We build multirotor aircraft and sell them through specialist dealers, who also stock the spares.
Their customers want a ten-inch long-range FPV quadcopter that can also carry a slung load.

1. We expect to sell 3,000 a year. It is a middle-priced product: cost matters, but not ahead of lift.
2. It carries 4 kg, hung below on 12 mm webbing. With that load it hovers for 0.08 h, just under five minutes.
3. Full thrust is at least 1.2 times the loaded weight.
4. It weighs no more than 2.2 kg with its pack and without the load.
5. The pack is the dealers' stock item: six cells, 22.2 V, 5.5 Ah, 160 x 47 x 47 mm, 0.8 kg, with an XT90 plug rated at 90 A.
6. It takes other stock items too: ten-inch propellers with a 5 mm bore, motors with four M3 screws on a 19 mm circle, flight boards on a 30.5 mm square, and 19 mm wide cameras with M2 side screws.
7. With propellers on and turned any way, it fits a case 660 x 600 x 170 mm inside.
8. The pilot can set the camera from level to at least 35 degrees up, and it stays there in flight.
9. Control is on 915 MHz and analogue video on 5.8 GHz, both reaching 10 km in clear sight.
10. It flies in dry air from -10 to 40 °C. A 10 g bump on the nose, without the load, breaks neither frame nor camera.
11. A dealer can change an arm, motor or propeller with hand tools and a soldering iron. One spare should serve as many places as it can.
12. Our trade is light metal and plastics work. We can't process carbon-fibre laminate, and we have no balancing machine.

# The design

**What 4 kg asks of each rotor**

1. **Load cases.** My mass budget is 0.95 kg of aircraft and 0.8 kg of pack, 1.75 kg in all. Metal arms and plates bring the sum of the pieces nearer 1.94 kg, so I size for that. Loaded hover is (1.94 + 4) x 9.81 / 4 = 14.6 N a rotor. I estimate 0.27 N m at 8,700 rpm and 1,180 W from the pack, or 53 A. In 0.08 h that uses 94 of the pack's 122 Wh. One motor at its channel's 60 A gives 60 x 10.6 mN m = 0.64 N m and about 35 N, which sizes the structure.

2. **Direct drive from a bought wound stator.** The stator is 31 x 15 mm and 900 rpm a volt. At 13,500 rpm it needs 13,500 / 900 = 15 V, which leaves room for winding drop. Hover takes 25 A. A gearbox would add mass and wear to gain torque that isn't needed. We make the base, bell and shaft round it. Two 685 bearings carry the shaft, and thrust reaches the lower one through a screw and shim.

**Where four ten-inch discs can stand**

3. **A wide X with unequal sweep.** All arms are 192 mm from stack screw to motor. The front pair is swept 36 degrees from the cross axis and the rear pair 42.
   - A square of 272 mm sides would be narrower, but its discs would cut the top plate's tail, which lies at blade height.
   - With 36 degrees all round, front and rear rotors stand 256 mm apart, and the tips pass by 2 mm.
   - With 42 all round, the top plate's gap to the front discs falls from 18 to 9 mm.
   - The mixed layout leaves 18 mm between tips and about 15 mm at the tail.

4. **Pack on top, load below.** A pack underneath would be in the sling's way and on the ground. The webbing passes through two 16 x 3 mm slots in the bottom plate. Each slot's outer land is 3 x 3 mm and carries 20 N: 20 x 16 / 8 / 4.5 = 9 MPa, against a yield near 275. The slots are centred 4 mm behind the stack, under the estimated centre of mass, so the load hardly changes the trim.

**Arms that a dealer can change**

5. **Four loose arms, one part number.** A one-piece frame saves screws, but one bent arm would scrap it. The arm is flat with plain through holes, so turning it over makes the opposite hand.

6. **6 mm aluminium 7075-T6, 14 mm wide.** Phenolic laminate is lighter but about a tenth as stiff. At the outer clamp screw's hole, 35 N x 172 mm / 64.8 mm³ = 93 MPa, against a yield near 500. In loaded hover the motor rises 14.6 x 172³ / (3 x 71,700 x 252) = 1.4 mm.

7. **A clamped sandwich.** The arm roots lie between a 3 mm bottom plate and a 2.5 mm deck, both 6061-T6, with a notched key between the roots. Two M3 screws an arm, 20 mm apart, set its angle. The key stops each arm within 0.2 mm of its place while the screws go in. It is cut from the bottom plate's 3 mm sheet and glued to that plate. A key as thick as the arms could take the clamping from a spare arm out of a thinner sheet, which might then come loose in flight. This one stands 6 - 3 = 3 mm clear of the deck, so the plates grip only the arms.

8. **A strut on each side.** It ties front and rear arms together. Each arm is held at its root and propped by the strut 115 mm further out, so opposed motor torques squeeze it with up to 1.5 x 0.69 N m / (115 mm x cos 42°) = 12 N. In 2.5 mm phenolic it buckles at about 20 N, which is enough.

**Propeller and bell without a balancing machine**

9. **Keep the errors small at source.** The propeller is moulded from a gate on its axis, so that its blades fill alike, then reamed to 5 mm. The bell cap's spigot, recess and shaft bore are turned in one chucking. The steel flux ring is pressed on that spigot with 0.03 to 0.07 mm. At -10 °C the aluminium shrinks 0.012 mm more than the steel, so it still grips.

**Nose and camera**

10. **Two posts take the bump.** At 10 g the aircraft puts 190 N on two 6 mm posts. Each, pinned at its ends, sees 95 x 35 / 4 / 21.2 = 39 MPa. If one post takes the whole bump, it sees 78 MPa, still well under the alloy's yield of about 275. Soft sleeves on them stand over 3 mm ahead of the lens at any tilt. The front edges of both plates are level with the sleeves, so a flat obstacle that passes between the propellers meets them too.

11. **Cheeks with an arc slot.** Each side of the camera has a pivot screw and one in a 40-degree slot, whose ends are the stops. Wave washers keep the friction. The slot screw's friction acts 6 mm from the pivot, so it holds the tilt better than a pivot screw alone.

**Current, heat and leads**

12. **Pack current is held to 90 A, the plug's limit.** Hover thrust can then rise by (90 / 53)^(2/3) = 1.42 at best, and I count on 1.35 after losses. There is no main fuse, because one that blew would drop the aircraft.

13. **Two boards on silicone grommets.** The lower is a four-channel speed controller with two finned heat sinks, the upper the flight controller. I estimate 13 W of loss in loaded hover, which the air stirred by the propellers must carry off.

14. **Leads.** Three 16-gauge leads lie on each arm under two tapes. The 10-gauge power leads are tied to the top plate, so a pull on the plug doesn't reach the solder. The pack's balance lead turns round its rear edge and lies on its left side under a 10 mm strap, with any slack folded in. The flight controller's lead sockets have 8, 6, 5 and 4 ways and can't be swapped.

15. **Antennas at the tail.** A moulded holder carries the 915 MHz dipole across the tail and leans the video antenna back 45 degrees, clear of pack and discs. The transmitter gives 2.5 W.

**How the pieces are made**

- Arms, key, bottom plate and deck: laser-cut aluminium, anodised. At 12,000 arms a year this needs no press tools. The arm's screw holes and the deck's press-nut holes are drilled in a jig.
- Struts, cheeks and top plate: routed phenolic laminate, with reliefs where a round cutter can't leave a square corner.
- Posts, motor bases, bell caps, rings and shafts: turned. Bases and caps are then milled; shafts are hardened and ground.
- Propellers, bumpers and antenna holder: injection moulded, with draft. The volume pays for the moulds.
- Heat sinks: sawn from extrusion. Battery and heat pads: die-cut.
- Boards: etched, placed and reflowed.
- Bought: stators, magnets, bearings, camera, radios, pack, plugs, straps and fasteners.

**Assembly and service**

1. Build the four motors. Press the nuts into the deck.
2. Glue the key to the bottom plate in a jig. Lay the first arm in its notch, add the deck, and leave that arm's screws a turn loose. Slide in and screw each further arm, then tighten all eight screws.
3. Add struts, posts and motors.
4. Fit the speed controller, solder and tape the leads, then fit the flight controller.
5. Fit radios, tail holder, nose and bumpers, then the top plate.
6. Test without propellers. Strap on the pack, close the second strap over its balance lead, and fit the propellers last.

To change an arm, take off the pack, cut the power leads' tie, and lift off the top plate. Cut the arm's tapes, and unscrew motor and strut foot. Take the lock nut off the stack screw at that arm, undo the arm's two clamp screws, ease the others, and slide it out. A motor is four screws, three solder joints and two tapes, a propeller one nut.

**Check against the brief**

- 3,000 a year, middle price: processes suit the volume; not costed.
- 4 kg on 12 mm webbing: met in the structure.
- 0.08 h loaded hover: not shown yet. It takes an estimated 94 Wh, 77% of the pack, and the usual 80% discharge limit for lithium packs leaves 98. Hover power is to be measured before release; if it is over 1,220 W, the arms must be lightened or the propeller improved. A cold pack is to be tested, and warmed before take-off if it gives less.
- Thrust of 1.2 times loaded weight: about 1.35 estimated; to be tested.
- 2.2 kg: about 1.94 kg estimated; to be weighed.
- Stock pack, propellers, motors and boards: met, with room for 160 x 47 x 47 mm, a 5 mm stud, a 19 mm screw circle and a 30.5 mm square. Stock cameras fit the 19 mm between the cheeks, but also need a second M2 hole 6 mm below the pivot. That is to be checked on the dealers' cameras, and the arc slot moved if theirs is elsewhere. A camera without one is held by its pivot screws alone, and whether they keep the tilt is to be tested. A loose balance lead longer than 30 mm may reach a propeller and bring the aircraft down on someone, so a second strap round the pack's rear end holds it. The pilot must close this strap over the lead before each flight.
- Case: met, at 595 x 526 x 148 mm.
- Camera tilt: met, 0 to 40 degrees; holding in flight is to be tested.
- 10 km links: to be tested.
- -10 to 40 °C: the ring's press holds when cold; board temperature is to be tested.
- 10 g nose bump: posts met by calculation; the whole nose is to be tested.
- Dealer repair: met. One arm fits all four places, and the 3 mm key can't take its clamping.
- No carbon laminate, no balancing machine: met; vibration is to be tested.

Weak spots I accept:
- The metal arms are heavy, and I estimate that they ring near 40 Hz, which the flight controller's filters must allow for.
- A motor bears 60 A for only about a minute.
- The speed controller overheats under load in still air, so bench runs need a fan.
- The aircraft stands on its screw heads, so the load must touch down first and clear of it.

design.py (build123d, millimetres) builds the pieces and their assembly, and ends with product, the parts list, where each made piece names the folder of its shop programs. Its other words: bodies: what moves as one, the first standing still; joins: how the copies of a body hold; joints: a tree, each at 0 in the pose drawn; holds_by: the pair that keeps a setting, or hand, or load; stops: copies that meet at the end of a range; cables: drawn only; order: each copy with the way it comes from, and how far; show: about six seconds of the product at work; in_place: wound, tied or threaded where it sits; carries: the load of its use; yearly: how many are made in a year; spec: the ratings, loads, sizes and flows of such a product; drives: what moves each axis; tools: tool points with their payload; balances: it walks, flies, swims or balances; tolerances: datums, sizes and fits that matter, by piece. Part 1 of 2:

FILE: design.py
"""Ten-inch long-range FPV quadcopter for a 4 kg load. The nose points to -y; the origin lies under the board stack."""

import math

from build123d import *


UP = (Align.CENTER, Align.CENTER, Align.MIN)
DOWN = (Align.CENTER, Align.CENTER, Align.MAX)
SIDES = (1, -1)
CORNERS = ((-1, -1), (-1, 1), (1, 1), (1, -1))  # front right, rear right, rear left, front left

# Plates and levels
BUTTON_HEAD = 1.65  # ISO 7380 M3; the aircraft stands on these heads
M3_HOLE = 3.2
BOTTOM_T = 3
ARM_T = 6
PLATE_T = 2.5
POST_D = 6
POST_LONG = 35
POST_SHORT = POST_LONG - ARM_T - PLATE_T
POST_THREAD = 8
Z_BOTTOM = BUTTON_HEAD
Z_ARM = Z_BOTTOM + BOTTOM_T
Z_DECK = Z_ARM + ARM_T
Z_BAY = Z_DECK + PLATE_T
Z_TOP = Z_BAY + POST_SHORT
Z_ROOF = Z_TOP + PLATE_T
NOSE_POST = (19, -121)
FRONT_POST = (28, -38)
MID_POST = (25, 42)
TAIL_POST = (17, 104)
STACK = 30.5  # standard flight stack and transmitter pattern
PRESS_NUT_HOLE = 4.2
PRESS_NUT_H = 1.5
WINDOW_R = 1.6
TAB_PLAY, SLOT_RELIEF = 0.15, 2.2

# Arms: x runs from the stack screw to the motor, and the strut's lug is on +y
ARM_LENGTH = 192
ARM_W = 14
FRONT_SWEEP = 36  # degrees from the cross axis
REAR_SWEEP = 42
ARM_BOLT = 20
ARM_ROOT = [(-10, 0, 3), (3, ARM_W / 2, 10)]
LUG_AT = 135
LUG_SCREW = 7.5
LUG_PITCH = 9
ARM_LUG = [(-13, ARM_W / 2, 5), (-8, 12, 4), (8, 12, 4), (13, ARM_W / 2, 5)]
ARM_PAD = [(-25, ARM_W / 2, 15), (-9, 13, 6), (0, 10.5, 6), (9.5, 13, 4), (14, 8, 4)]
ARM_TIP = (34, 0, 4)
TIP_WINDOW = [(14, -4.5), (25, 0), (14, 4.5)]
MOTOR_CIRCLE = 19  # standard 3115 motor foot, 4 x M3
MOTOR_RELIEF = 8
KEY_D = 42
KEY_T = BOTTOM_T  # from the bottom plate's sheet: well below any arm, so that the plates clamp only the arms
KEY_BORE = 16
KEY_PLAY = 0.2
STRUT_W = 8
STRUT_NECK = 16
STRUT_FOOT = [(-8.5, -3.7, 3.5), (8.5, -3.7, 3.5), (8.5, 3.7, 3.5)]  # along and across the arm
STRUT_BOSS = [(-9, STRUT_W / 2, 4), (0, 7.5, 7), (9, STRUT_W / 2, 4)]

# Left halves of the plates, nose to tail: x, y, corner radius
BOTTOM_EDGE = [(7, -122, 5), (11, -117, 1.5), (14.5, -117, 1.5), (14.5, -125.5, 4), (23.5, -125.5, 4), (23.5, -115, 4), (18, -106, 8), (18, -46, 10),
               (26, -33, 4), (35, -36, 4), (41, -25, 4), (28, -12, 8), (28, 12, 8), (40, 26, 4), (33, 37, 4), (22, 33, 6)]
DECK_EDGE = [(19, -30, 5), (23, -44, 4), (34, -43, 4), (41, -25, 4), (26, -12, 8), (26, 12, 8), (41, 26, 4), (32, 38, 4), (30, 48, 4), (21, 51, 4), (21, 96, 6), (22.5, 111, 5)]
TOP_EDGE = [(13.5, -98, 9), (14.5, -125.5, 4), (23.5, -125.5, 4), (23, -87, 2), (33, -85, 3), (33, -77, 3), (23, -74, 3), (23, -48, 4), (33, -43, 4), (33, -33, 4),
            (23, -28, 4), (23, 33, 4), (30, 37, 4), (30, 47, 4), (21, 52, 4), (21, 96, 6), (22, 109, 4.5)]
BOTTOM_WINDOWS = [(-64, 24, 40)]  # y, width and length of each cross-braced window
DECK_WINDOWS = [(0, 24, 24), (76, 22, 26)]
TOP_WINDOWS = [(-54, 30, 36), (-4, 30, 44), (42, 30, 30)]
BRACE_W = 4
EAR_HOLE = (29, -81)
SLING_SLOT = (23.5, 3, 16)  # x, width and length of the two slots for the load's sling
SLING_Y = 4  # the load hangs under the empty aircraft's centre of mass
LEAD_WINDOW = (83, 28, 28)  # y, width and length of the way for the power leads

# Nose: the cheek's outline is y along the aircraft and height above the bottom plate
CAMERA_W = 19  # standard micro camera
CAMERA_L = 14
LENS_D = 14  # M12 lens
LENS_REACH = 20
CAMERA_Y = -101
CAMERA_RISE = 18
TILT_RANGE = 40
TILT_ARM = 6  # from the pivot to the screw in the arc slot
M2_HOLE = 2.2
M2_WASHER = 0.5  # wave washer, pressed flat
CHEEK_X = CAMERA_W / 2
LOW_TAB = (-109, -95)
HIGH_TAB = (-90, -80)
TAB_RELIEF = 2.4
CHEEK_NIP = 0.1  # its shoulders stand so much taller than the posts, and the top plate clamps them
CHEEK_H = POST_LONG + CHEEK_NIP
CHEEK_BROW = [(-95, CHEEK_H, 0.5), (-103, 27, 6), (-116, 26, 3), (-116, 0, 1)]
CHEEK_BACK = -75
CHEEK_WINDOW = [(-90, 5), (-80, 5), (-80, 29), (-90, 29)]
BUMPER_D = 9
BUMPER_WING = (9, 2.4, 26)  # reach, thickness, height
BUMPER_TURN = 38
BUMPER_BORE = (6.3, 5.7)  # at its foot, and at its top, where it grips the post
DRAFT = 0.5

# Motor, heights above the arm
FOOT_T = 4.5
FOOT_LOBE = 6.8
FOOT_HUB = 17
TUBE_D = 14
GLUE_PLAY = 0.04
BEARING_BORE, BEARING_D, BEARING_W, BEARING_SPLIT = 5, 11, 5, 6.9  # 685ZZ
BEARING_SEAT = BEARING_D - 0.01  # a light press
LOW_BEARING = 2.5
TUBE_BORE = 9.5
STATOR_D, STATOR_H = 31, 15
STATOR_AT = 7
STATOR_SEAT = 15.5
TUBE_TOP = STATOR_AT + STATOR_H
HIGH_BEARING = TUBE_TOP - BEARING_W
SLOTS, POLES = 12, 14
YOKE_D, TOOTH_W, SHOE_T, SLOT_MOUTH = 17.6, 2.6, 1.1, 1.6
COIL_RADII, COIL_BUILD = (9.2, 13.8), (0.9, 1.8)
AIR_GAP = 0.35
BELL_D, RING_EDGE = 37.3, 0.2
BELL_BORE = 33.8  # its wall carries the magnets' flux at under 1.7 T
BELL_AT, BELL_TOP = 5, 23
MAGNET_H, MAGNET_ARC = 14, 21.5
SPIGOT_H, SPIGOT_BORE = 2, 31.8
COMB_H, COMB_W = 1.5, 1.1  # the cap's teeth, one between each two magnets
COMB_PHASE = (MAGNET_ARC - 360 / POLES) / 2
COMB_TIP = BELL_TOP - SPIGOT_H - COMB_H
RIM_TOP, RIM_BEVEL = 25.8, 0.5
CAP_CROWN = 28
CAP_UNDER = 24.3
SEAT_D, SEAT_AT = 14, 29
SPOKES, SPOKE_W, SPOKE_SLANT = 6, 2.2, 32
VENT_RADII = (7.6, 15.8)
RING_PRESS, SHAFT_PRESS, JOURNAL_PLAY, STUD_PLAY = 0.06, 0.03, 0.012, 0.02
SHAFT_END = LOW_BEARING - 0.1  # end float, so that the screw cannot jam the bearings
SHAFT_D = 5  # standard M5 propeller shaft
COLLAR_D = 6.8
SHAFT_TOP, SHAFT_THREAD = 46.5, 10.5
SHAFT_TAP = 7
SHIM_D, SHIM_T = 6.6, 0.5
LEAD_IN = 0.3
LEAD_D = 2.7  # 16 AWG silicone
LEAD_TURN, LEAD_EXIT = 13, 24  # where the leads' sleeve begins and ends, from the motor's axis
TAPE_AT, TAPE_W, TAPE_T = (52, 109), 19, 0.3

# Propeller 10 x 5, three blades
PROP_R, PROP_PITCH, BLADES = 127, 127, 3
HUB_D, HUB_H, HUB_BORE = 14.4, 9.5, SHAFT_D  # reamed
HUB_POCKET = (2.2, 7)
BLADE_ROWS = [(4, 11.6, 5, 0), (14, 13.5, 4.2, 0), (26, 18.5, 3.3, 0.5), (40, 23.5, 2.6, 1), (56, 25, 2.2, 1), (72, 24, 1.9, 0.5), (88, 21, 1.7, -0.5), (102, 17.5, 1.5, -1.5),
              (114, 13.5, 1.3, -3), (122, 9.5, 1.1, -4.5), (126.6, 5, 1, -6)]  # radius, chord, thickness, sweep
BLADE_RISE = 7.6  # the most that a blade rises from edge to edge
BLADE_MAX_ANGLE = 27
ROOT_FILLET = 0.8
BLADE_EDGE, BLADE_CAMBER = 0.6, 0.04
PROP_PHASE = (165, 175, 105, 15)

# Boards
BOARD_T = 1.6
BOARD_HOLE, BOARD_R = 4, 3
GROMMET_D, GROMMET_LIP = 6.5, 3.4
ESC_SIZE, ESC_TAB = (54, 52), (42, 23)
FC_W = 42
Z_ESC = Z_BAY + PRESS_NUT_H + GROMMET_LIP
Z_ESC_TOP = Z_ESC + BOARD_T
Z_FC = Z_ESC_TOP + 2 * GROMMET_LIP
PHASE_X, PHASE_Y = 25, (2.95, 8.85, 22)  # motor pads, each beside its two transistors
FET_X, FET_SIZE = 19.1, (6, 5, 1)  # SON 5 x 6
SINK_X, SINK_W, SINK_L, SINK_H = 16.6, 12, 50, 3
SINK_WALL, SINK_FINS, SINK_HOLE, HEAT_PAD_T = 1, 4, 7, 0.5
POWER_PAD = (4.9, 43.5)
PHASE_HOLE, POWER_HOLE, CAP_HOLE = 1.8, 3.4, 1
POWER_D = 5.5  # 10 AWG silicone
CAP_D, CAP_H, CAP_LEGS, CAP_WIRE = 10, 16, 5, 0.6  # 470 uF 35 V
CAP_X, CAP_Y = 15.2, (32, 43)
TIE_W, TIE_T, TIE_X, TIE_Y = 2.5, 1, -5, 63
SH_DEPTH, SH_H, SH_PLUG = 4.25, 2.95, 2  # JST SH, 1 mm pitch
PLUG_PRESS = 0.04
SOCKET_INSET = 0.8
HARNESS_X, CAMERA_SOCKET_X, RADIO_SOCKET_X = -4.5, 6.5, 5.5
USB_W, USB_L, USB_H = 8.94, 7.35, 3.2  # USB-C socket
WIRE_D = 0.9

# Radios: the holder's y counts from the tail posts, its heights from the deck
VTX_Y, VTX_W, VTX_H = 76, 37, 11
RX_Y, RX_SIZE = 103.5, (18, 11, 4.5)
SLEEVE_D = 10
HOLDER_PLAN = [(18, 0), (9, 40)]  # half width and y at its front and back
HOLDER_H, HOLDER_WALL = 22, 2.4
SMA_AT = (30, 12)
SMA_HOLE, SMA_D, SMA_AF, SMA_PITCH = 6.5, 6.35, 8, 0.706  # SMA, 1/4-36
SMA_FLANGE, SMA_SCREW_PITCH = (16, 5.7, 1.6), 12.2  # standard two-hole SMA flange
SMA_REACH, SMA_TAIL = 9, 6
ANTENNA_LEAN = 45
ANTENNA_L, ANTENNA_STEM, ANTENNA_CAP = 166, 3.8, (19, 14)
DIPOLE_AT = (16, 9)
DIPOLE_SPAN, DIPOLE_HUB, DIPOLE_WIRE, DIPOLE_TIP = 164, (6, 46), 1.3, (2.6, 12)
DIPOLE_SEAT, DIPOLE_NOTCH = 5.7, 1.4  # closed eyes that grip the hub, notched for its lead
COAX_D, COAX_LOW = 1.8, 4.3  # the video pigtail, and its height under the dipole

# Pack
PAD_SIZE = (36, 130, 3)
PACK_W, PACK_L, PACK_H, PACK_R = 47, 160, 47, 2.5
WRAP_LIP, WRAP_T = 5, 0.4  # the shrink wrap turns in over the pack's front
PACK_Y = -5
Z_PACK = Z_ROOF + PAD_SIZE[2]
STRAP_Y, STRAP_W, STRAP_T = -6, 25, 2
BUCKLE_WIRE, BUCKLE_PITCH = 2.4, 9
XT_W, XT_T, XT_L, XT_GRIP, XT_POLES, XT_PIN = 21, 10.2, 21, 10, 11, 4.5  # XT90
XT_AT, XT_LEAN = (12, 102, 66), (-30, 35, 0)  # it leans back and to the left
PACK_LOOPS = [(-1, (8, 84.5, 104.5), (28, 106.5, 93)), (-8, (-1.5, 83.5, 99), (19, 108.5, 95.5))]  # red and black lead: x where it leaves the pack, and two places on its loop
BALANCE_Y, BALANCE_SIZE = 54, (18, 4, 8)  # JST XH, 7 ways; it lies on the pack's left side, ahead of the lead's strap
BALANCE_LEAD, BALANCE_D, BALANCE_EXIT = 45, 3, (9.5, 30)  # its length and thickness, and its x and height on the pack's rear face
LEAD_STRAP_Y, LEAD_STRAP_W, LEAD_STRAP_T = 66, 10, 1.5  # it passes under the pack behind the battery pad, and over the cable tie


def arm_angle(sx, sy):
    sweep = REAR_SWEEP if sy > 0 else FRONT_SWEEP
    return math.degrees(math.atan2(sy * math.sin(math.radians(sweep)), sx * math.cos(math.radians(sweep))))


def on_arm(corner, along, across=0):
    """A place in plan: along an arm from its stack screw, and across it toward the strut."""
    (sx, sy), a = corner, math.radians(arm_angle(*corner))
    across *= -sx * sy
    return (sx * STACK / 2 + along * math.cos(a) - across * math.sin(a), sy * STACK / 2 + along * math.sin(a) + across * math.cos(a))


def pair(*places):
    return [(side * x, y) for x, y in places for side in SIDES]


STACK_SCREWS = [on_arm(c, 0) for c in CORNERS]
ARM_SCREWS = [on_arm(c, ARM_BOLT) for c in CORNERS]
MOTORS = [on_arm(c, ARM_LENGTH) for c in CORNERS]
STRUT_SCREWS = [on_arm(c, LUG_AT + s * LUG_PITCH / 2, LUG_SCREW) for c in CORNERS for s in SIDES]
NOSE_POSTS = pair(NOSE_POST)
BAY_POSTS = pair(FRONT_POST, MID_POST, TAIL_POST)
VTX_SCREWS = [(x, y + VTX_Y) for x, y in STACK_SCREWS]
FOOT_HOLES = [(sx * MOTOR_CIRCLE / 8 ** 0.5, sy * MOTOR_CIRCLE / 8 ** 0.5) for sx, sy in CORNERS]
FETS = pair(*[(FET_X, end * y) for end in SIDES for y in PHASE_Y])
CAPS = pair(*[(CAP_X, y) for y in CAP_Y])
SMA_HOLES = pair((SMA_SCREW_PITCH / 2, 0))


def rounded(corners):
    """A face from corners (x, y, radius)."""
    with BuildSketch() as face:
        Polygon(*[c[:2] for c in corners], align=None)
        for x, y, radius in corners:
            if radius:
                fillet(face.vertices().sort_by_distance((x, y, 0))[0], radius)
    return face.sketch if face.face().normal_at().Z > 0 else Sketch([-face.face()])


def both_halves(edge):
    return rounded(edge + [(-x, y, r) for x, y, r in reversed(edge)])


def braced_windows(rows):
    """Four triangles round a cross brace, for each row."""
    with BuildSketch() as windows:
        for y, width, length in rows:
            slant = math.degrees(math.atan2(length, width))
            with Locations((0, y)):
                Rectangle(width, length)
                for side in SIDES:
                    Rectangle(math.hypot(width, length) + BRACE_W, BRACE_W, rotation=side * slant, mode=Mode.SUBTRACT)
        fillet(windows.vertices(), WINDOW_R)
    return windows.sketch


def tab_slots(tab):
    """Square-ended, with a round relief beside each corner."""
    width, length = PLATE_T + TAB_PLAY, tab[1] - tab[0] + TAB_PLAY
    with BuildSketch() as slots:
        with Locations(*pair((CHEEK_X + PLATE_T / 2, sum(tab) / 2))):
            Rectangle(width, length)
            with GridLocations(0, length - SLOT_RELIEF, 1, 2):
                SlotCenterToCenter(width, SLOT_RELIEF)
    return slots.sketch


def turned(profile):
    """A half section of (radius, z), to revolve about z."""
    with BuildSketch(Plane.XZ) as section:
        Polygon(*profile, align=None)
    return section.sketch



def make_arm():
    lug = [(LUG_AT + x, y, r) for x, y, r in ARM_LUG]
    pad = [(ARM_LENGTH + x, y, r) for x, y, r in ARM_PAD + [ARM_TIP]]
    plain_side = [(x, -y, r) for x, y, r in reversed(ARM_ROOT[1:] + pad[:-1])]
    with BuildPart() as arm:
        with BuildSketch():
            add(rounded(ARM_ROOT + lug + pad + plain_side))
            with Locations((0, 0), (ARM_BOLT, 0), *[(LUG_AT + s * LUG_PITCH / 2, LUG_SCREW) for s in SIDES]):
                Circle(M3_HOLE / 2, mode=Mode.SUBTRACT)
            with Locations((ARM_LENGTH, 0)):
                Circle(MOTOR_RELIEF / 2, mode=Mode.SUBTRACT)
                add(rounded([(x, y, WINDOW_R) for x, y in TIP_WINDOW]), mode=Mode.SUBTRACT)
                with Locations(*FOOT_HOLES):
                    Circle(M3_HOLE / 2, mode=Mode.SUBTRACT)
        extrude(amount=ARM_T)
    return arm.part


def make_arm_key():
    tip, (shoulder, half, _) = ARM_ROOT
    notch = offset(rounded([tip, (shoulder, half, 0), (shoulder, -half, 0)]), KEY_PLAY)
    with BuildPart() as key:
        with BuildSketch() as plan:
            Circle(KEY_D / 2)
            for corner in CORNERS:
                with Locations(Location(on_arm(corner, 0), arm_angle(*corner))):
                    add(notch, mode=Mode.SUBTRACT)
            fillet([v for v in plan.vertices() if abs(math.hypot(v.X, v.Y) - KEY_D / 2) < 0.01 and abs(v.Y) > 1], 1)
            Circle(KEY_BORE / 2, mode=Mode.SUBTRACT)
        extrude(amount=KEY_T)
    return key.part


def make_bottom_plate():
    slot_x, slot_w, slot_l = SLING_SLOT
    with BuildPart() as plate:
        with BuildSketch():
            add(both_halves(BOTTOM_EDGE))
            add(braced_windows(BOTTOM_WINDOWS), mode=Mode.SUBTRACT)
            add(tab_slots(LOW_TAB), mode=Mode.SUBTRACT)
            Circle(KEY_BORE / 2, mode=Mode.SUBTRACT)
            with Locations(*pair((slot_x, SLING_Y))):
                SlotOverall(slot_l, slot_w, rotation=90, mode=Mode.SUBTRACT)
            with Locations(*STACK_SCREWS, *ARM_SCREWS, *NOSE_POSTS):
                Circle(M3_HOLE / 2, mode=Mode.SUBTRACT)
        extrude(amount=BOTTOM_T)
    return plate.part


def make_deck():
    """Clamps the arm roots and runs on aft as the floor of the radio bay."""
    with BuildPart() as deck:
        with BuildSketch():
            add(both_halves(DECK_EDGE))
            add(braced_windows(DECK_WINDOWS), mode=Mode.SUBTRACT)
            with Locations(*STACK_SCREWS, *ARM_SCREWS):
                Circle(PRESS_NUT_HOLE / 2, mode=Mode.SUBTRACT)
            with Locations(*BAY_POSTS, *VTX_SCREWS):
                Circle(M3_HOLE / 2, mode=Mode.SUBTRACT)
        extrude(amount=PLATE_T)
    return deck.part


def make_top_plate():
    y, width, length = LEAD_WINDOW
    with BuildPart() as plate:
        with BuildSketch():
            add(both_halves(TOP_EDGE))
            add(braced_windows(TOP_WINDOWS), mode=Mode.SUBTRACT)
            add(tab_slots(HIGH_TAB), mode=Mode.SUBTRACT)
            with Locations((0, y)):
                RectangleRounded(width, length, 5, mode=Mode.SUBTRACT)
            with Locations((TIE_X, TIE_Y)), GridLocations(2 * POWER_D + PLATE_T, 0, 2, 1):
                SlotCenterToCenter(TIE_W, PLATE_T, rotation=90, mode=Mode.SUBTRACT)
            with Locations(*NOSE_POSTS, *BAY_POSTS, *pair(EAR_HOLE)):
                Circle(M3_HOLE / 2, mode=Mode.SUBTRACT)
        extrude(amount=PLATE_T)
    return plate.part


def make_strut():
    """Drawn where it lies on the left side; turned over, it is the right one."""
    ends = [(1, -1), (1, 1)]
    front, rear = (Vector(on_arm(c, LUG_AT, LUG_SCREW)) for c in ends)
    middle, aft = (front + rear) / 2, (rear - front).normalized()
    out, half = Vector(aft.Y, -aft.X), (rear - front).length / 2
    edge = [(STRUT_NECK - half, STRUT_W / 2, 8), *STRUT_BOSS, (half - STRUT_NECK, STRUT_W / 2, 8)]
    outer, inner = ([(*tuple(middle + aft * s + out * side * t)[:2], r) for s, t, r in edge] for side in SIDES)
    front_foot, rear_foot = ([(*on_arm(c, LUG_AT + s, LUG_SCREW + t), r) for s, t, r in STRUT_FOOT] for c in ends)
    with BuildPart() as strut:
        with BuildSketch():
            add(rounded(front_foot + outer + rear_foot[::-1] + inner[::-1]))
            with Locations(middle, *[p for p in STRUT_SCREWS if p[0] > 0]):
                Circle(M3_HOLE / 2, mode=Mode.SUBTRACT)
        extrude(amount=PLATE_T)
    return strut.part


def tab(start, end, level, depth):
    """A tab with a round relief at each root, so that the cutter leaves nothing under its shoulders."""
    way, back = math.copysign(TAB_RELIEF, end - start), level - math.copysign(WINDOW_R, depth)
    side = [(-way, level, 0.3), (-way, back, 1.1), (0, back, 1.1), (0, level + depth, 0.5)]
    return [(start + x, y, r) for x, y, r in side] + [(end - x, y, r) for x, y, r in reversed(side)]


def make_cheek():
    with BuildPart() as cheek:
        with BuildSketch():
            add(rounded([*tab(*LOW_TAB, 0, CHEEK_NIP - BOTTOM_T), (CHEEK_BACK, 0, 1), (CHEEK_BACK, CHEEK_H, 0.5), *tab(*HIGH_TAB[::-1], CHEEK_H, PLATE_T - CHEEK_NIP), *CHEEK_BROW]))
            add(rounded([(x, y, 3) for x, y in CHEEK_WINDOW]), mode=Mode.SUBTRACT)
            with Locations((CAMERA_Y, CAMERA_RISE)):
                Circle(M2_HOLE / 2, mode=Mode.SUBTRACT)
            with BuildLine(mode=Mode.PRIVATE) as swing:
                CenterArc((CAMERA_Y, CAMERA_RISE), TILT_ARM, -90 - TILT_RANGE, TILT_RANGE)
            SlotArc(swing.edge(), M2_HOLE, mode=Mode.SUBTRACT)
        extrude(amount=PLATE_T)
    return cheek.part


def make_post(length):
    with BuildPart() as post:
        Cylinder(POST_D / 2, length, align=UP)
        chamfer(post.edges().filter_by(GeomType.CIRCLE), LEAD_IN)
        for end in (Plane.XY.offset(length), Plane.XY.rotated((180, 0, 0))):
            with Locations(end):
                Cylinder(1.5, POST_THREAD, align=DOWN, mode=Mode.SUBTRACT)  # M3
                Cylinder(1.25, POST_THREAD + 2, align=DOWN, mode=Mode.SUBTRACT)
    return post.part


def make_nose_post():
    return make_post(POST_LONG)


def make_bay_post():
    return make_post(POST_SHORT)


def make_nose_bumper():
    reach, thick, high = BUMPER_WING
    with BuildPart() as bumper:
        with BuildSketch():
            Circle(BUMPER_D / 2 + 0.2)
        extrude(amount=POST_LONG, taper=DRAFT)
        with BuildSketch():
            with Locations((0, reach / 2)):
                SlotCenterToCenter(reach, thick, rotation=90)
        extrude(amount=high, taper=DRAFT)
        Cone(BUMPER_BORE[0] / 2, BUMPER_BORE[1] / 2, POST_LONG, align=UP, mode=Mode.SUBTRACT)
    return bumper.part


def sma_plane():
    """The holder's sloping outer face, with z along the antenna."""
    return Plane(Location((0, *SMA_AT), (-ANTENNA_LEAN, 0, 0)))


def holder_hood(wall):
    """The hood's outside, or with a wall the room under it, which is open below and ahead."""
    (front, start), (back, end) = HOLDER_PLAN
    with BuildPart() as hood:
        with BuildSketch():
            Polygon((front - wall, start), (back - wall * 0.8, end - wall), (wall * 0.8 - back, end - wall), (wall - front, start), align=None)
        extrude(amount=HOLDER_H - wall, taper=1)
        if wall:
            Box(2 * front - SLEEVE_D, SLEEVE_D, HOLDER_H - wall, align=UP)
        split(bisect_by=sma_plane().offset(-wall), keep=Keep.BOTTOM)
    return hood.part


def dipole_eye():
    y, z = DIPOLE_AT
    with BuildSketch(Plane.YZ) as eye:
        with Locations((y, z)):
            Circle(DIPOLE_SEAT / 2)
        with Locations((y - DIPOLE_SEAT / 2, z)):
            SlotCenterToCenter(DIPOLE_NOTCH, DIPOLE_NOTCH)
    return eye.sketch


def make_antenna_holder():
    with BuildPart() as holder:
        add(holder_hood(0))
        add(holder_hood(HOLDER_WALL), mode=Mode.SUBTRACT)
        with Locations(*pair((TAIL_POST[0], 0))):
            Cone(SLEEVE_D / 2 + 0.2, SLEEVE_D / 2 - 0.05, POST_SHORT, align=UP)
            Cone(POST_D / 2 + 0.24, POST_D / 2, POST_SHORT, align=UP, mode=Mode.SUBTRACT)
        with Locations(sma_plane()):
            Hole(SMA_HOLE / 2, HOLDER_WALL)
            with Locations(*SMA_HOLES):
                Hole(M2_HOLE / 2, HOLDER_WALL)
        extrude(dipole_eye(), HOLDER_PLAN[0][0], both=True, mode=Mode.SUBTRACT)
    return holder.part


def make_battery_pad():
    width, length, thick = PAD_SIZE
    with BuildPart() as pad:
        with BuildSketch():
            RectangleRounded(width, length, 5)
            with GridLocations(0, length / 2 - 4, 1, 2):
                SlotOverall(length / 2 - 12, width / 2, rotation=90, mode=Mode.SUBTRACT)
        extrude(amount=thick)
    return pad.part


# ---- Motor: every piece but the bearings, shim, propeller and tape has its origin on the arm, on the motor's axis

def base_profile(foot):
    seat, bore, tube = BEARING_SEAT / 2, TUBE_BORE / 2, (TUBE_D - GLUE_PLAY) / 2
    return [(seat + LEAD_IN, 0), (foot, 0), (foot, FOOT_T), (STATOR_SEAT / 2, FOOT_T), (STATOR_SEAT / 2, STATOR_AT), (tube, STATOR_AT), (tube, TUBE_TOP - LEAD_IN),
            (tube - LEAD_IN, TUBE_TOP), (seat + LEAD_IN, TUBE_TOP), (seat, TUBE_TOP - LEAD_IN), (seat, HIGH_BEARING), (bore, HIGH_BEARING), (bore, LOW_BEARING + BEARING_W),
            (seat, LOW_BEARING + BEARING_W), (seat, LEAD_IN)]


def foot_plan():
    with BuildSketch() as foot:
        Circle(FOOT_HUB / 2)
        with Locations(*FOOT_HOLES):
            Circle(FOOT_LOBE / 2)
        fillet([v for v in foot.vertices() if abs(math.hypot(v.X, v.Y) - FOOT_HUB / 2) < 0.01 and abs(v.Y) > 0.1], 2.2)
    return foot.sketch


def make_motor_base():
    with BuildPart() as base:
        revolve(turned(base_profile(MOTOR_CIRCLE)), Axis.Z)
        extrude(foot_plan(), TUBE_TOP, mode=Mode.INTERSECT)
        with Locations(*FOOT_HOLES):
            Cylinder(1.5, FOOT_T, align=UP, mode=Mode.SUBTRACT)  # M3
    return base.part


def make_stator():
    with BuildPart() as stator:
        with BuildSketch(Plane.XY.offset(STATOR_AT)):
            Circle(STATOR_D / 2)
            Circle(STATOR_D / 2 - SHOE_T, mode=Mode.SUBTRACT)
            with PolarLocations(STATOR_D / 2, SLOTS, 180 / SLOTS):
                Rectangle(4 * SHOE_T, SLOT_MOUTH, mode=Mode.SUBTRACT)
            with PolarLocations(STATOR_D / 4, SLOTS):
                Rectangle(STATOR_D / 2 - SHOE_T, TOOTH_W)
            Circle(YOKE_D / 2)
            Circle(TUBE_D / 2, mode=Mode.SUBTRACT)
        extrude(amount=STATOR_H)
    return stator.part


def make_winding():
    with BuildPart() as coil:
        for radius, build in zip(COIL_RADII, COIL_BUILD):
            with BuildSketch(Plane.YZ.offset(radius)):
                RectangleRounded(TOOTH_W + 2 * build, STATOR_H + 2 * build, build)
        loft()
        Box(STATOR_D, TOOTH_W, STATOR_H, mode=Mode.SUBTRACT)
    with BuildPart() as winding:
        with Locations((0, 0, STATOR_AT + STATOR_H / 2)), PolarLocations(0, SLOTS):
            add(coil.part)
        with BuildSketch(Plane.XY.offset(STATOR_AT - 1.6)):  # the links from coil to coil
            Circle(COIL_RADII[0] + 1.2)
            Circle(COIL_RADII[0] + 0.2, mode=Mode.SUBTRACT)
        extrude(amount=1)
        with BuildSketch(Plane.XZ):  # the three ends, between two lobes of the foot
            Polygon((-LEAD_TURN, 0.5), (-10.5, 0.5), (-10.5, 6.2), (-LEAD_TURN, 6.2), align=None)
        extrude(amount=LEAD_D, both=True)
    return winding.part


def make_lead_sleeve():
    """Heat-shrink over the joints of the winding's ends and the three leads."""
    high = LEAD_D + 0.8
    with BuildPart() as sleeve:
        with BuildSketch(Plane.YZ.offset(-LEAD_TURN)):
            with Locations((0, high / 2)):
                SlotOverall(2 * LEAD_D + high, high)
        extrude(amount=LEAD_TURN - LEAD_EXIT)
    return sleeve.part


def make_ring(bore, outside, high):
    with BuildPart() as ring:
        Cylinder(outside / 2, high, align=UP)
        Cylinder(bore / 2, high, align=UP, mode=Mode.SUBTRACT)
    return ring.part


def make_bearing_outer():
    return make_ring(BEARING_SPLIT + 0.2, BEARING_D, BEARING_W)


def make_bearing_inner():
    """Its balls hold it in the outer ring"""
    return make_ring(BEARING_BORE, BEARING_SPLIT, BEARING_W)


def make_shim():
    return make_ring(M3_HOLE, SHIM_D, SHIM_T)


def cap_profile():
    bore, rim, spigot, foot = SHAFT_D / 2, BELL_D / 2, (BELL_BORE + RING_PRESS) / 2, BELL_TOP - SPIGOT_H
    return [(bore + LEAD_IN, CAP_UNDER), (SPIGOT_BORE / 2, CAP_UNDER), (SPIGOT_BORE / 2, COMB_TIP), (spigot - LEAD_IN, COMB_TIP),
            (spigot - LEAD_IN, foot), (spigot, foot + LEAD_IN), (spigot, BELL_TOP), (rim, BELL_TOP), (rim, RIM_TOP - RIM_BEVEL), (rim - RIM_BEVEL, RIM_TOP), (SEAT_D / 2, CAP_CROWN),
            (SEAT_D / 2, SEAT_AT), (bore, SEAT_AT), (bore, CAP_UNDER + LEAD_IN)]


def cap_vents():
    inner, outer = VENT_RADII
    with BuildSketch() as vents:
        Circle(outer)
        Circle(inner, mode=Mode.SUBTRACT)
        with PolarLocations((inner + outer) / 2, SPOKES):
            Rectangle(2 * (outer - inner), SPOKE_W, rotation=SPOKE_SLANT, mode=Mode.SUBTRACT)
        fillet([v for v in vents.vertices() if abs(v.Y) > 0.01], WINDOW_R)
    return vents.sketch


def make_bell_cap():
    with BuildPart() as cap:
        revolve(turned(cap_profile()), Axis.Z)
        extrude(cap_vents(), SEAT_AT, mode=Mode.SUBTRACT)
        with BuildSketch(Plane.XY.offset(COMB_TIP)):  # a seat for each magnet
            Circle(BELL_D / 2)
            with PolarLocations(BELL_BORE / 2, POLES, COMB_PHASE):
                Rectangle(4 * SPIGOT_H, COMB_W, mode=Mode.SUBTRACT)
        extrude(amount=COMB_H, mode=Mode.SUBTRACT)
    return cap.part


def make_flux_ring():
    with BuildPart() as ring:
        with Locations((0, 0, BELL_AT)):
            add(make_ring(BELL_BORE, BELL_D, BELL_TOP - BELL_AT))
        chamfer(ring.edges().filter_by(GeomType.CIRCLE), RING_EDGE)
    return ring.part


def make_magnet():
    inner, outer = STATOR_D / 2 + AIR_GAP, (BELL_BORE - GLUE_PLAY) / 2
    low, high = BELL_TOP - SPIGOT_H - MAGNET_H, BELL_TOP - SPIGOT_H
    with BuildPart() as magnet:
        revolve(turned([(inner, low), (outer, low), (outer, high), (inner, high)]), Axis.Z, MAGNET_ARC)
    return magnet.part


def shaft_profile():
    """It slides through both bearings, so that the bell draws off by hand; the stud's plain shank centres the propeller."""
    journal, seat, stud = (SHAFT_D - JOURNAL_PLAY) / 2, (SHAFT_D + SHAFT_PRESS) / 2, (SHAFT_D - STUD_PLAY) / 2
    return [(0, SHAFT_END), (journal - LEAD_IN, SHAFT_END), (journal, SHAFT_END + LEAD_IN), (journal, TUBE_TOP),
            (COLLAR_D / 2, TUBE_TOP), (COLLAR_D / 2, CAP_UNDER), (seat, CAP_UNDER), (seat, SEAT_AT - LEAD_IN), (stud, SEAT_AT), (stud, SHAFT_TOP - 0.6), (stud - 0.6, SHAFT_TOP), (0, SHAFT_TOP)]


def make_shaft():
    with BuildPart() as shaft:
        revolve(turned(shaft_profile()), Axis.Z)
        with Locations((0, 0, SHAFT_END)):
            Cylinder(1.5, SHAFT_TAP, align=UP, mode=Mode.SUBTRACT)  # M3
            Cylinder(1.25, SHAFT_TAP + 2, align=UP, mode=Mode.SUBTRACT)
    return shaft.part


def blade_section(row, hand):
    """Points of the upper face, the camber line and the lower face, from the leading edge back."""
    radius, chord, thick, sweep = row
    angle = min(math.atan(PROP_PITCH / (2 * math.pi * radius)), math.asin(min(BLADE_RISE / chord, 1)), math.radians(BLADE_MAX_ANGLE))
    lines = ([], [], [])
    for t in (0, 0.08, 0.2, 0.35, 0.5, 0.7, 0.85, 1):
        y = hand * (sweep + (0.5 - t) * chord * math.cos(angle))
        z = HUB_H / 2 - 0.2 + (0.5 - t) * chord * math.sin(angle) + 4 * BLADE_CAMBER * chord * t * (1 - t)
        half = BLADE_EDGE / 2 + (thick - BLADE_EDGE) / 2 * math.sin(math.pi * t ** 0.66)
        for line, way in zip(lines, (1, 0, -1)):
            line.append((y, z + way * half))
    return lines


def blade(hand):
    with BuildPart() as body:
        for row in BLADE_ROWS:
            upper, _, lower = blade_section(row, hand)
            with BuildSketch(Plane.YZ.offset(row[0])):
                with BuildLine():
                    Spline(*upper)
                    Line(upper[-1], lower[-1])
                    Spline(*lower[::-1])
                    Line(lower[0], upper[0])
                make_face()
        loft()
    return body.part


def hub_pockets():
    """One between each two blades."""
    lean = HUB_H * math.tan(math.radians(DRAFT + 0.05))
    with BuildPart() as pockets:
        with PolarLocations((HUB_D + HUB_BORE) / 4, BLADES, 180 / BLADES):
            Cone(HUB_POCKET[0] / 2, HUB_POCKET[0] / 2 - lean, HUB_POCKET[1], align=UP)
    return pockets.part


def propeller_body(hand):
    """hand: 1 turns anticlockwise seen from above, -1 clockwise."""
    lean = HUB_H * math.tan(math.radians(2 * DRAFT))
    with BuildPart() as body:
        Cone(HUB_D / 2, HUB_D / 2 - lean, HUB_H, align=UP)
        with PolarLocations(0, BLADES):
            add(blade(hand))
        fillet([e for e in body.edges(Select.NEW) if e.length > HUB_H], ROOT_FILLET)
    return body.part


def make_propeller(hand):
    with BuildPart() as propeller:
        add(propeller_body(hand))
        add(hub_pockets(), mode=Mode.SUBTRACT)
        with Locations(Plane.XY.rotated((180, 0, 0))):
            CounterSinkHole(HUB_BORE / 2, HUB_BORE / 2 + LEAD_IN, counter_sink_angle=90)  # standard M5 propeller shaft
    return propeller.part


def make_propeller_ccw():
    return make_propeller(1)


def make_propeller_cw():
    return make_propeller(-1)


def make_lead_tape():
    """Cloth tape round the arm and its three leads."""
    half, hump = ARM_W / 2, 1.5 * LEAD_D + 0.4
    inside = [(half, 0), (half, ARM_T), (hump, ARM_T + LEAD_D + 0.2), (-hump, ARM_T + LEAD_D + 0.2), (-half, ARM_T), (-half, 0)]
    with BuildPart() as tape:
        with BuildSketch(Plane.YZ):
            Polygon(*inside, align=None)
            offset(amount=TAPE_T)
            Polygon(*inside, align=None, mode=Mode.SUBTRACT)
        extrude(amount=TAPE_W / 2, both=True)
    return tape.part


# ---- Electrics

def board_plan(size, tab_size=None):
    x, y = size[0] / 2, size[1] / 2
    edge = [(x, -y, BOARD_R), (x, y, BOARD_R)]
    if tab_size:
        edge += [(tab_size[0] / 2, y, 1), (tab_size[0] / 2, y + tab_size[1], BOARD_R)]
    with BuildSketch() as plan:
        add(both_halves(edge))
        with Locations(*STACK_SCREWS):
            Circle(BOARD_HOLE / 2, mode=Mode.SUBTRACT)
    return plan.sketch


def make_speed_controller():
    legs = [(CAP_X + side * CAP_LEGS / 2, y) for y in CAP_Y for side in SIDES]
    with BuildPart() as board:
        extrude(board_plan(ESC_SIZE, ESC_TAB), BOARD_T)
        for d, places in ((PHASE_HOLE, [(PHASE_X, end * y) for end in SIDES for y in PHASE_Y]), (POWER_HOLE, [POWER_PAD]), (CAP_HOLE, legs)):
            with Locations(*pair(*places)):
                Hole(d / 2)
    return board.part


def make_flight_controller():
    with BuildPart() as board:
        extrude(board_plan((FC_W, FC_W)), BOARD_T)
    return board.part


def make_transistor():
    with BuildPart() as case:
        Box(*FET_SIZE, align=UP)
    return case.part


SINK_HOLES = [(STACK / 2 - SINK_X, end * STACK / 2) for end in SIDES]


def sink_section():
    """Its base and fins."""
    pitch, corners = (SINK_W - SINK_WALL) / (SINK_FINS - 1), []
    for k in range(SINK_FINS):
        x = k * pitch - SINK_W / 2
        corners += [(x, SINK_WALL if k else 0, 0.4), (x, SINK_H, 0.4), (x + SINK_WALL, SINK_H, 0.4), (x + SINK_WALL, SINK_WALL if k < SINK_FINS - 1 else 0, 0.4)]
    return rounded(corners)


def make_heat_sink():
    """Lies along one side of the speed controller, over six transistors; two grommets locate it."""
    with BuildPart() as sink:
        with BuildSketch(Plane.XZ):
            add(sink_section())
        extrude(amount=SINK_L / 2, both=True)
        with Locations(*SINK_HOLES):
            Hole(SINK_HOLE / 2)
    return sink.part


def heat_pad_outline():
    """Corners (x, y, radius); it is notched round the two grommets."""
    x, y, r = SINK_W / 2, SINK_L / 2, SINK_HOLE / 2
    notches = [corner for u, v in SINK_HOLES for corner in ((-x, v + r, 0.5), (u + r, v + r, r - 0.5), (u + r, v - r, r - 0.5), (-x, v - r, 0.5))]
    return [(-x, -y, 1), (x, -y, 1), (x, y, 1), (-x, y, 1), *notches]


def make_heat_pad():
    with BuildPart() as pad:
        extrude(rounded(heat_pad_outline()), HEAT_PAD_T)
    return pad.part


def make_grommet():
    outer, waist, top = GROMMET_D / 2, BOARD_HOLE / 2, BOARD_T + GROMMET_LIP
    with BuildPart() as grommet:
        revolve(turned([(1.5, -GROMMET_LIP), (outer, -GROMMET_LIP), (outer, 0), (waist, 0), (waist, BOARD_T), (outer, BOARD_T), (outer, top), (1.5, top)]), Axis.Z)
        fillet([e for e in grommet.edges().filter_by(GeomType.CIRCLE) if e.radius > outer - 0.01], 0.5)
    return grommet.part


def make_capacitor():
    """Stands on the speed controller, with its legs through the board, and floats with it."""
    with BuildPart() as can:
        Cylinder(CAP_D / 2, CAP_H, align=UP)
        fillet(can.edges().filter_by(GeomType.CIRCLE), 0.6)
        with GridLocations(CAP_LEGS, 0, 2, 1):
            Cylinder(CAP_WIRE / 2, BOARD_T + 1, align=DOWN)
    return can.part


def make_cable_tie():
    """Holds both power leads up to the top plate, whose underside is its origin: a pull on the plug stops here."""
    inside = both_halves([(POWER_D, -POWER_D, POWER_D / 2), (POWER_D, PLATE_T, 0)])
    with BuildPart() as tie:
        with BuildSketch(Plane.XZ):
            add(offset(inside, TIE_T, mode=Mode.PRIVATE))
            add(inside, mode=Mode.SUBTRACT)
        extrude(amount=TIE_W / 2, both=True)
        with Locations((0, 0, -POWER_D - TIE_T / 2)):
            Box(5, 4.7, 3.6, align=DOWN)
    return tie.part


def make_socket(ways):
    """JST SH side-entry socket; its mouth is on y = 0 and looks to -y."""
    with BuildPart() as socket:
        Box(ways + 2, SH_DEPTH, SH_H, align=(Align.CENTER, Align.MIN, Align.MIN))
        with Locations((0, 0, SH_H / 2)):
            Box(ways + 0.8, SH_DEPTH - 1.25, SH_H - 1, align=(Align.CENTER, Align.MIN, Align.CENTER), mode=Mode.SUBTRACT)
    return socket.part


def make_plug(ways):
    with BuildPart() as plug:
        with Locations((0, 0, SH_H / 2)):
            Box(ways + 0.8 + PLUG_PRESS, SH_DEPTH - 1.25, SH_H - 1, align=(Align.CENTER, Align.MIN, Align.CENTER))
            Box(ways + 2, SH_PLUG, SH_H - 0.2, align=(Align.CENTER, Align.MAX, Align.CENTER))
    return plug.part


def make_usb_socket():
    with BuildPart() as socket:
        with BuildSketch(Plane.XZ):
            with Locations((0, USB_H / 2)):
                SlotOverall(USB_W, USB_H)
        extrude(amount=-USB_L)
        with BuildSketch(Plane.XZ):
            with Locations((0, USB_H / 2)):
                SlotOverall(8.34, 2.56)
                Rectangle(6.7, 0.7, mode=Mode.SUBTRACT)
        extrude(amount=-6.2, mode=Mode.SUBTRACT)
    return socket.part


CAMERA_HOLES = [(0, 0), (0, -TILT_ARM)]


def make_camera():
    """Its origin is on the tilt axis, and it looks to -y."""
    with BuildPart() as camera:
        Box(CAMERA_W, CAMERA_L, CAMERA_W)
        fillet(camera.edges().filter_by(Axis.Y), 1.5)
        with Locations(Plane.XZ):
            Cylinder(LENS_D / 2 + 0.7, CAMERA_L / 2 + 3, align=UP)  # lock ring
            Cylinder(6, LENS_REACH, align=UP)
        with Locations(Plane.XZ.offset(LENS_REACH)):
            Cylinder(LENS_D / 2, 6, align=DOWN)
            Cone(3.6, 5, 1.2, align=DOWN, mode=Mode.SUBTRACT)
        with Locations(Plane.XZ.offset(LENS_REACH - 7.2)):
            Sphere(6.8, arc_size1=58, align=(Align.CENTER, Align.CENTER, None))  # front glass
        for side in SIDES:
            with BuildSketch(Plane.YZ.offset(side * CAMERA_W / 2)):
                with Locations(*CAMERA_HOLES):
                    Circle(1)  # M2
            extrude(amount=-side * 4, mode=Mode.SUBTRACT)
    return camera.part


def make_transmitter():
    with BuildPart() as case:
        with BuildSketch():
            RectangleRounded(VTX_W, VTX_W, 3)
        extrude(amount=VTX_H)
        with Locations((0, 0, VTX_H)), GridLocations(3, 0, 8, 1):
            Box(1.8, VTX_W, 3.5, align=DOWN, mode=Mode.SUBTRACT)  # cooling fins
        with Locations(*STACK_SCREWS):
            Cylinder(1.5, 6, align=UP, mode=Mode.SUBTRACT)  # M3
        with Locations(Plane.ZX.offset(VTX_W / 2)), Locations((VTX_H - 4.5, 0)):
            Cylinder(1.7, 3, align=UP)  # MMCX socket
    return case.part


def make_receiver():
    with BuildPart() as receiver:  # sleeved, with its foam tape
        Box(*RX_SIZE, align=UP)
        fillet(receiver.edges().filter_by(Axis.X), 1)
    return receiver.part


def make_sma_socket():
    """Stands in the holder's wall, whose outer face is z = 0; two screws in its flange take the antenna's tightening."""
    length, width, thick = SMA_FLANGE
    with BuildPart() as socket:
        with BuildSketch(Plane.XY.offset(-HOLDER_WALL)):
            SlotOverall(length, width)
            Circle(SMA_AF / 2)
            with Locations(*SMA_HOLES):
                Circle(1, mode=Mode.SUBTRACT)  # M2
        extrude(amount=-thick)
        with Locations((0, 0, -HOLDER_WALL)):
            Cylinder(SMA_D / 2, SMA_REACH + HOLDER_WALL, align=UP)
            Cylinder(1.7, SMA_TAIL, align=DOWN)
    return socket.part


def make_video_antenna():
    cap_d, cap_h = ANTENNA_CAP
    with BuildPart() as antenna:
        with Locations((0, 0, ANTENNA_L)):
            Cylinder(cap_d / 2, cap_h, align=DOWN)
        fillet(antenna.edges().filter_by(GeomType.CIRCLE), 2)
        with BuildSketch(Plane.XY.offset(SMA_REACH - 5)):
            RegularPolygon(SMA_AF / 2, 6, major_radius=False)
        extrude(amount=8)
        with Locations((0, 0, SMA_REACH)):
            Cylinder(ANTENNA_STEM / 2, ANTENNA_L - cap_h, align=UP)
            Cone(3.2, ANTENNA_STEM / 2 + 0.3, 16, align=UP)
            Cylinder(SMA_D / 2, 5, align=DOWN, mode=Mode.SUBTRACT)
        with Locations((0, 0, ANTENNA_L - cap_h)):
            Cone(ANTENNA_STEM / 2 + 0.2, 3.5, 5, align=DOWN)
    return antenna.part


def make_dipole():
    (hub_d, hub_l), (tip_d, tip_l), end = DIPOLE_HUB, DIPOLE_TIP, DIPOLE_SPAN / 2
    half = [(hub_d / 2, hub_l / 2 - 5), (DIPOLE_WIRE, hub_l / 2), (DIPOLE_WIRE / 2, hub_l / 2 + 2), (DIPOLE_WIRE / 2, end - tip_l), (tip_d / 2, end - tip_l), (tip_d / 2, end), (0, end)]
    with BuildPart() as dipole:
        revolve(turned([(r, -z) for r, z in reversed(half)] + half), Axis.Z)
    return dipole.part


def make_battery():
    with BuildPart() as pack:
        Box(PACK_W, PACK_L, PACK_H, align=UP)
        fillet(pack.edges(), PACK_R)
        with BuildSketch(Plane.ZX.offset(PACK_L / 2 - 22)):  # the wrap swells over the tabs and leads
            with Locations((PACK_H / 2 + 2, 0)):
                RectangleRounded(PACK_H - 4, PACK_W - 4, PACK_R)
        with BuildSketch(Plane.ZX.offset(PACK_L / 2 - PACK_R)):
            with Locations((PACK_H / 2 + 4, 0)):
                RectangleRounded(PACK_H - 4, PACK_W - 4, PACK_R)
        loft()
        with BuildSketch(Plane.ZX.offset(-PACK_L / 2)):
            with Locations((PACK_H / 2, 0)):
                RectangleRounded(PACK_H - 2 * WRAP_LIP, PACK_W - 2 * WRAP_LIP, WRAP_LIP)
        extrude(amount=WRAP_T, mode=Mode.SUBTRACT)
    return pack.part


STRAP_H = PACK_H + PAD_SIZE[2] + PLATE_T
BUCKLE_BARS = [(0.1 - PACK_W / 2 - STRAP_T - BUCKLE_WIRE / 2, STRAP_H + STRAP_T - k * BUCKLE_PITCH) for k in (0, 1)]


def make_strap():
    """Round pack and top plate; its tail comes back through the buckle, over the top and down the left side."""
    with BuildPart() as strap:
        with BuildSketch(Plane.XZ):
            add(rounded([(-PACK_W / 2 - STRAP_T, -STRAP_T, 2), (PACK_W / 2 + STRAP_T, -STRAP_T, 2), (PACK_W / 2 + STRAP_T, 3, 0), (PACK_W / 2 + 2 * STRAP_T, 3, 1),
                         (PACK_W / 2 + 2 * STRAP_T, STRAP_H + 2.5 * STRAP_T, 7), (-PACK_W / 2 - STRAP_T, STRAP_H + 2.5 * STRAP_T, 0)]))
            with Locations(*BUCKLE_BARS):
                Circle(BUCKLE_WIRE / 2 + STRAP_T)
                Circle(BUCKLE_WIRE / 2, mode=Mode.SUBTRACT)
            add(both_halves([(PACK_W / 2, 0, 0), (PACK_W / 2, STRAP_H, PACK_R)]), mode=Mode.SUBTRACT)
        extrude(amount=STRAP_W / 2, both=True)
    return strap.part


def make_buckle():
    x, z = BUCKLE_BARS[0]
    with BuildPart() as buckle:
        with BuildSketch(Plane.YZ.offset(x), mode=Mode.PRIVATE) as loop:
            with Locations((0, z - BUCKLE_PITCH / 2)):
                RectangleRounded(STRAP_W + 2 * BUCKLE_WIRE, BUCKLE_PITCH, BUCKLE_WIRE)
        with BuildSketch(Plane.XZ):
            with Locations((x, z)):
                Circle(BUCKLE_WIRE / 2)
        sweep(path=loop.sketch.face().outer_wire())
    return buckle.part


def make_lead_strap():
    """Round the pack alone, whose underside is its origin, with room for the balance lead on the left; it closes on itself on the right."""
    half, top, lead, room = PACK_W / 2, PACK_H + 2, BALANCE_EXIT[1], BALANCE_D + 0.3
    inside, outside = (rounded([(-half - t, -t, PACK_R + t), (half + t, -t, PACK_R + t), (half + t, lead - 4 - t / 2, 0), (half + room + t, lead - 1.6 - t / 2, 0),
                                (half + room + t, lead + 1.6 + t / 2, 0), (half + t, lead + 4 + t / 2, 0), (half + t, top + t, PACK_R + t), (-half - t, top + t, PACK_R + t)])
                       for t in (0, LEAD_STRAP_T))
    with BuildPart() as strap:
        with BuildSketch(Plane.XZ):
            add(outside)
            add(rounded([(-half - 2 * LEAD_STRAP_T, 4, 1), (-half, 4, 0), (-half, 44, 0), (-half - 2 * LEAD_STRAP_T, 44, 1)]))
            add(inside, mode=Mode.SUBTRACT)
        extrude(amount=LEAD_STRAP_W / 2, both=True)
    return strap.part


def xt_section(less):
    half, thick = XT_W / 2 - less, XT_T / 2 - less
    return rounded([(half, -thick, 0.5), (half, thick, 0.5), (2.4 - half, thick, 0), (-half, thick - 2.4, 0), (-half, 2.4 - thick, 0), (2.4 - half, -thick, 0)])


def make_battery_plug():
    """XT90 female; the two halves meet on z = 0."""
    with BuildPart() as plug:
        extrude(xt_section(0), XT_GRIP)
        extrude(xt_section(0.9), -XT_L / 2)
        with GridLocations(XT_POLES, 0, 2, 1):
            Cylinder(XT_PIN / 2, XT_L / 2, align=DOWN, mode=Mode.SUBTRACT)
            Cylinder(POWER_D / 2 + 0.4, XT_GRIP + 3, align=UP)
    return plug.part


def make_power_plug():
    with BuildPart() as plug:
        extrude(xt_section(0), -XT_L)
        extrude(xt_section(0.9), -XT_L / 2, mode=Mode.SUBTRACT)
        with Locations((0, 0, -XT_L / 2)), GridLocations(XT_POLES, 0, 2, 1):
            Cylinder(XT_PIN / 2, XT_L / 2 - 1, align=UP)
            Cylinder(POWER_D / 2 + 0.4, XT_L / 2 + 3, align=DOWN)
    return plug.part

def make_balance_plug():
    width, thick, high = BALANCE_SIZE
    with BuildPart() as plug:
        Box(width, thick, high, align=DOWN)
        Box(width + 1.6, thick + 1, 1, align=DOWN)
        with Locations((0, 0, -high)), GridLocations(2.5, 0, 7, 1):
            Box(1, 1, 4, align=UP, mode=Mode.SUBTRACT)
    return plug.part


# ---- Bought screws and nuts

def make_screw(d, length, head_d, head_h, key, dome):
    with BuildPart() as screw:
        Cylinder(head_d / 2, head_h, align=UP)
        fillet(screw.edges().sort_by(Axis.Z)[-1], dome)
        Cylinder(d / 2, length, align=DOWN)
        chamfer(screw.edges().sort_by(Axis.Z)[0], 0.12 * d)
        with BuildSketch(Plane.XY.offset(head_h)):
            RegularPolygon(key / 2, 6, major_radius=False)
        extrude(amount=-0.6 * head_h, mode=Mode.SUBTRACT)
    return screw.part


def make_button_screw(length):
    return make_screw(3, length, 5.7, BUTTON_HEAD, 2, 1.4)


def make_m2_screw(length):
    return make_screw(2, length, 3.8, 2, 1.5, 0.2)


def make_strut_nut():
    with BuildPart() as nut:
        with BuildSketch():
            RegularPolygon(5.5 / 2, 6, major_radius=False)
            Circle(1.5, mode=Mode.SUBTRACT)
        extrude(amount=2.4)
    return nut.part


def make_lock_nut(d, flats, hexagon, high, flange=0):
    with BuildPart() as nut:
        with BuildSketch():
            RegularPolygon(flats / 2, 6, major_radius=False)
        extrude(amount=hexagon)
        with Locations((0, 0, hexagon)):
            Cone(0.47 * flats, 0.4 * flats, high - hexagon, align=UP)
        if flange:
            revolve(turned([(0, 0), (flange / 2, 0), (flange / 2, 1), (flats / 2, 1.8), (0, 1.8)]), Axis.Z)
        Cylinder(d / 2, high, align=UP, mode=Mode.SUBTRACT)
    return nut.part


def make_press_nut():
    with BuildPart() as nut:
        Cylinder(3.15, PRESS_NUT_H, align=UP)
        Cylinder(PRESS_NUT_HOLE / 2, 0.9, align=DOWN)
        Cylinder(1.5, 2 * PRESS_NUT_H, mode=Mode.SUBTRACT)
    return nut.part


# ---- Places

def level(places, z, over=False):
    """Copies at one height; over: turned upside down."""
    return [Location((x, y, z), (180 * over, 0, 0)) for x, y in places]


ARMS = [Location((*on_arm(c, 0), Z_ARM), (0, 0, arm_angle(*c))) for c in CORNERS]
FLIP_ARM = Location((0, 0, ARM_T), (180, 0, 0))
FEET = [arm * Pos(ARM_LENGTH, 0, ARM_T) for arm in ARMS]
BEARINGS = [foot * Pos(0, 0, z) for foot in FEET for z in (LOW_BEARING, HIGH_BEARING)]
PROPS = [Location((x, y, Z_DECK + SEAT_AT), (0, 0, phase)) for (x, y), phase in zip(MOTORS, PROP_PHASE)]
CAMERA = Pos(0, CAMERA_Y, Z_ARM - CHEEK_NIP / 2 + CAMERA_RISE)
CAMERA_SCREWS = [CAMERA * Location((side * (CHEEK_X + PLATE_T), y, z), (0, side * 90, 0)) for side in SIDES for y, z in CAMERA_HOLES]
HOLDER = Pos(0, TAIL_POST[1], Z_BAY)
SMA = HOLDER * sma_plane().location
DIPOLE = HOLDER * Location((0, *DIPOLE_AT), (0, 90, 0))
XT = Location(XT_AT, XT_LEAN)
BALANCE = Pos(PACK_W / 2 + BALANCE_SIZE[1] / 2 + 0.55, BALANCE_Y, Z_PACK + BALANCE_EXIT[1]) * Plane.ZX.location
HEAT_PADS = [Location((side * SINK_X, 0, Z_ESC_TOP + FET_SIZE[2]), (0, 0, 90 - 90 * side)) for side in SIDES]
ESC_MOUTH, FC_MOUTH = ESC_SIZE[1] / 2 - SOCKET_INSET, FC_W / 2 - SOCKET_INSET
WIDE_SOCKETS = [Pos(HARNESS_X, -ESC_MOUTH, Z_ESC_TOP), Pos(HARNESS_X, -FC_MOUTH, Z_FC + BOARD_T)]
VIDEO_SOCKET, RECEIVER_SOCKET = (Location((side * RADIO_SOCKET_X, FC_MOUTH, Z_FC + BOARD_T), (0, 0, 180)) for side in SIDES)
CAMERA_SOCKET = Pos(CAMERA_SOCKET_X, -FC_MOUTH, Z_FC + BOARD_T)
USB = Location((FC_W / 2, 0, Z_FC + BOARD_T), (0, 0, 90))

if __name__ == "__main__":
    arm, strut, cheek, nose_post, bay_post, bumper = make_arm(), make_strut(), make_cheek(), make_nose_post(), make_bay_post(), make_nose_bumper()
    base, stator, winding, outer, inner, shim = make_motor_base(), make_stator(), make_winding(), make_bearing_outer(), make_bearing_inner(), make_shim()
    cap, ring, magnet, shaft, ccw, cw = make_bell_cap(), make_flux_ring(), make_magnet(), make_shaft(), make_propeller_ccw(), make_propeller_cw()
    screw = {length: make_button_screw(length) for length in (6, 8, 10, 12, 14, 35)}
    lock_nut, prop_nut, press_nut = make_lock_nut(3, 5.5, 2.4, 4), make_lock_nut(5, 8, 5, 7.1, 11.8), make_press_nut()
    tape, grommet, camera_screw, washer = make_lead_tape(), make_grommet(), make_m2_screw(6), make_ring(M2_HOLE, 5, M2_WASHER)
    strut_nut, sma_screw, sleeve = make_strut_nut(), make_m2_screw(5), make_lead_sleeve()
    transistor, heat_pad, heat_sink, capacitor = make_transistor(), make_heat_pad(), make_heat_sink(), make_capacitor()
    wide_socket, wide_plug = make_socket(8), make_plug(8)
    assembly = Compound(children=[
        Pos(0, 0, Z_BOTTOM) * make_bottom_plate(),  # Bottom plate-1
        Pos(0, 0, Z_ARM) * make_arm_key(),  # Arm key-1
        *[(place * FLIP_ARM if sx * sy > 0 else place) * arm for place, (sx, sy) in zip(ARMS, CORNERS)],  # Arm
        Pos(0, 0, Z_DECK) * make_deck(),  # Deck-1
        *[place * press_nut for place in level(STACK_SCREWS + ARM_SCREWS, Z_BAY)],  # Press nut
        *[place * screw[35] for place in level(STACK_SCREWS, Z_BOTTOM, True)],  # Stack screw
        *[place * screw[14] for place in level(ARM_SCREWS, Z_BOTTOM, True)],  # Arm screw
        *[place * screw[12] for place in level(STRUT_SCREWS, Z_BAY)],  # Strut screw
        *[place * strut for place in (Pos(0, 0, Z_DECK), Location((0, 0, Z_BAY), (0, 180, 0)))],  # Strut
        *[place * strut_nut for place in level(STRUT_SCREWS, Z_ARM, True)],  # Strut nut
        *[place * lock_nut for place in level(STACK_SCREWS, Z_FC + BOARD_T + GROMMET_LIP)],  # Lock nut
        *[place * nose_post for place in level(NOSE_POSTS, Z_ARM)],  # Nose post
        *[place * bay_post for place in level(BAY_POSTS, Z_BAY)],  # Bay post
        *[place * screw[8] for place in level(NOSE_POSTS, Z_BOTTOM, True) + level(BAY_POSTS, Z_DECK, True) + level(NOSE_POSTS + BAY_POSTS, Z_ROOF)],  # Post screw
        Pos(0, 0, Z_TOP) * make_top_plate(),  # Top plate-1
        *[Location((x, 0, Z_ARM - CHEEK_NIP / 2), (90, 90, 0)) * cheek for x in (CHEEK_X, -CHEEK_X - PLATE_T)],  # Cheek
        *[Location((x, y, Z_ARM), (0, 0, math.copysign(BUMPER_TURN, x))) * bumper for x, y in NOSE_POSTS],  # Nose bumper
        CAMERA * make_camera(),  # Camera-1
        *[place * washer for place in CAMERA_SCREWS],  # Camera washer
        *[place * Pos(0, 0, M2_WASHER) * camera_screw for place in CAMERA_SCREWS],  # Camera screw
        *[foot * base for foot in FEET],  # Motor base
        *[foot * place * screw[10] for foot in FEET for place in level(FOOT_HOLES, -ARM_T, True)],  # Motor screw
        *[foot * stator for foot in FEET],  # Stator
        *[foot * winding for foot in FEET],  # Winding
        *[foot * sleeve for foot in FEET],  # Lead sleeve
        *[place * outer for place in BEARINGS],  # Bearing outer ring
        *[place * inner for place in BEARINGS],  # Bearing inner ring
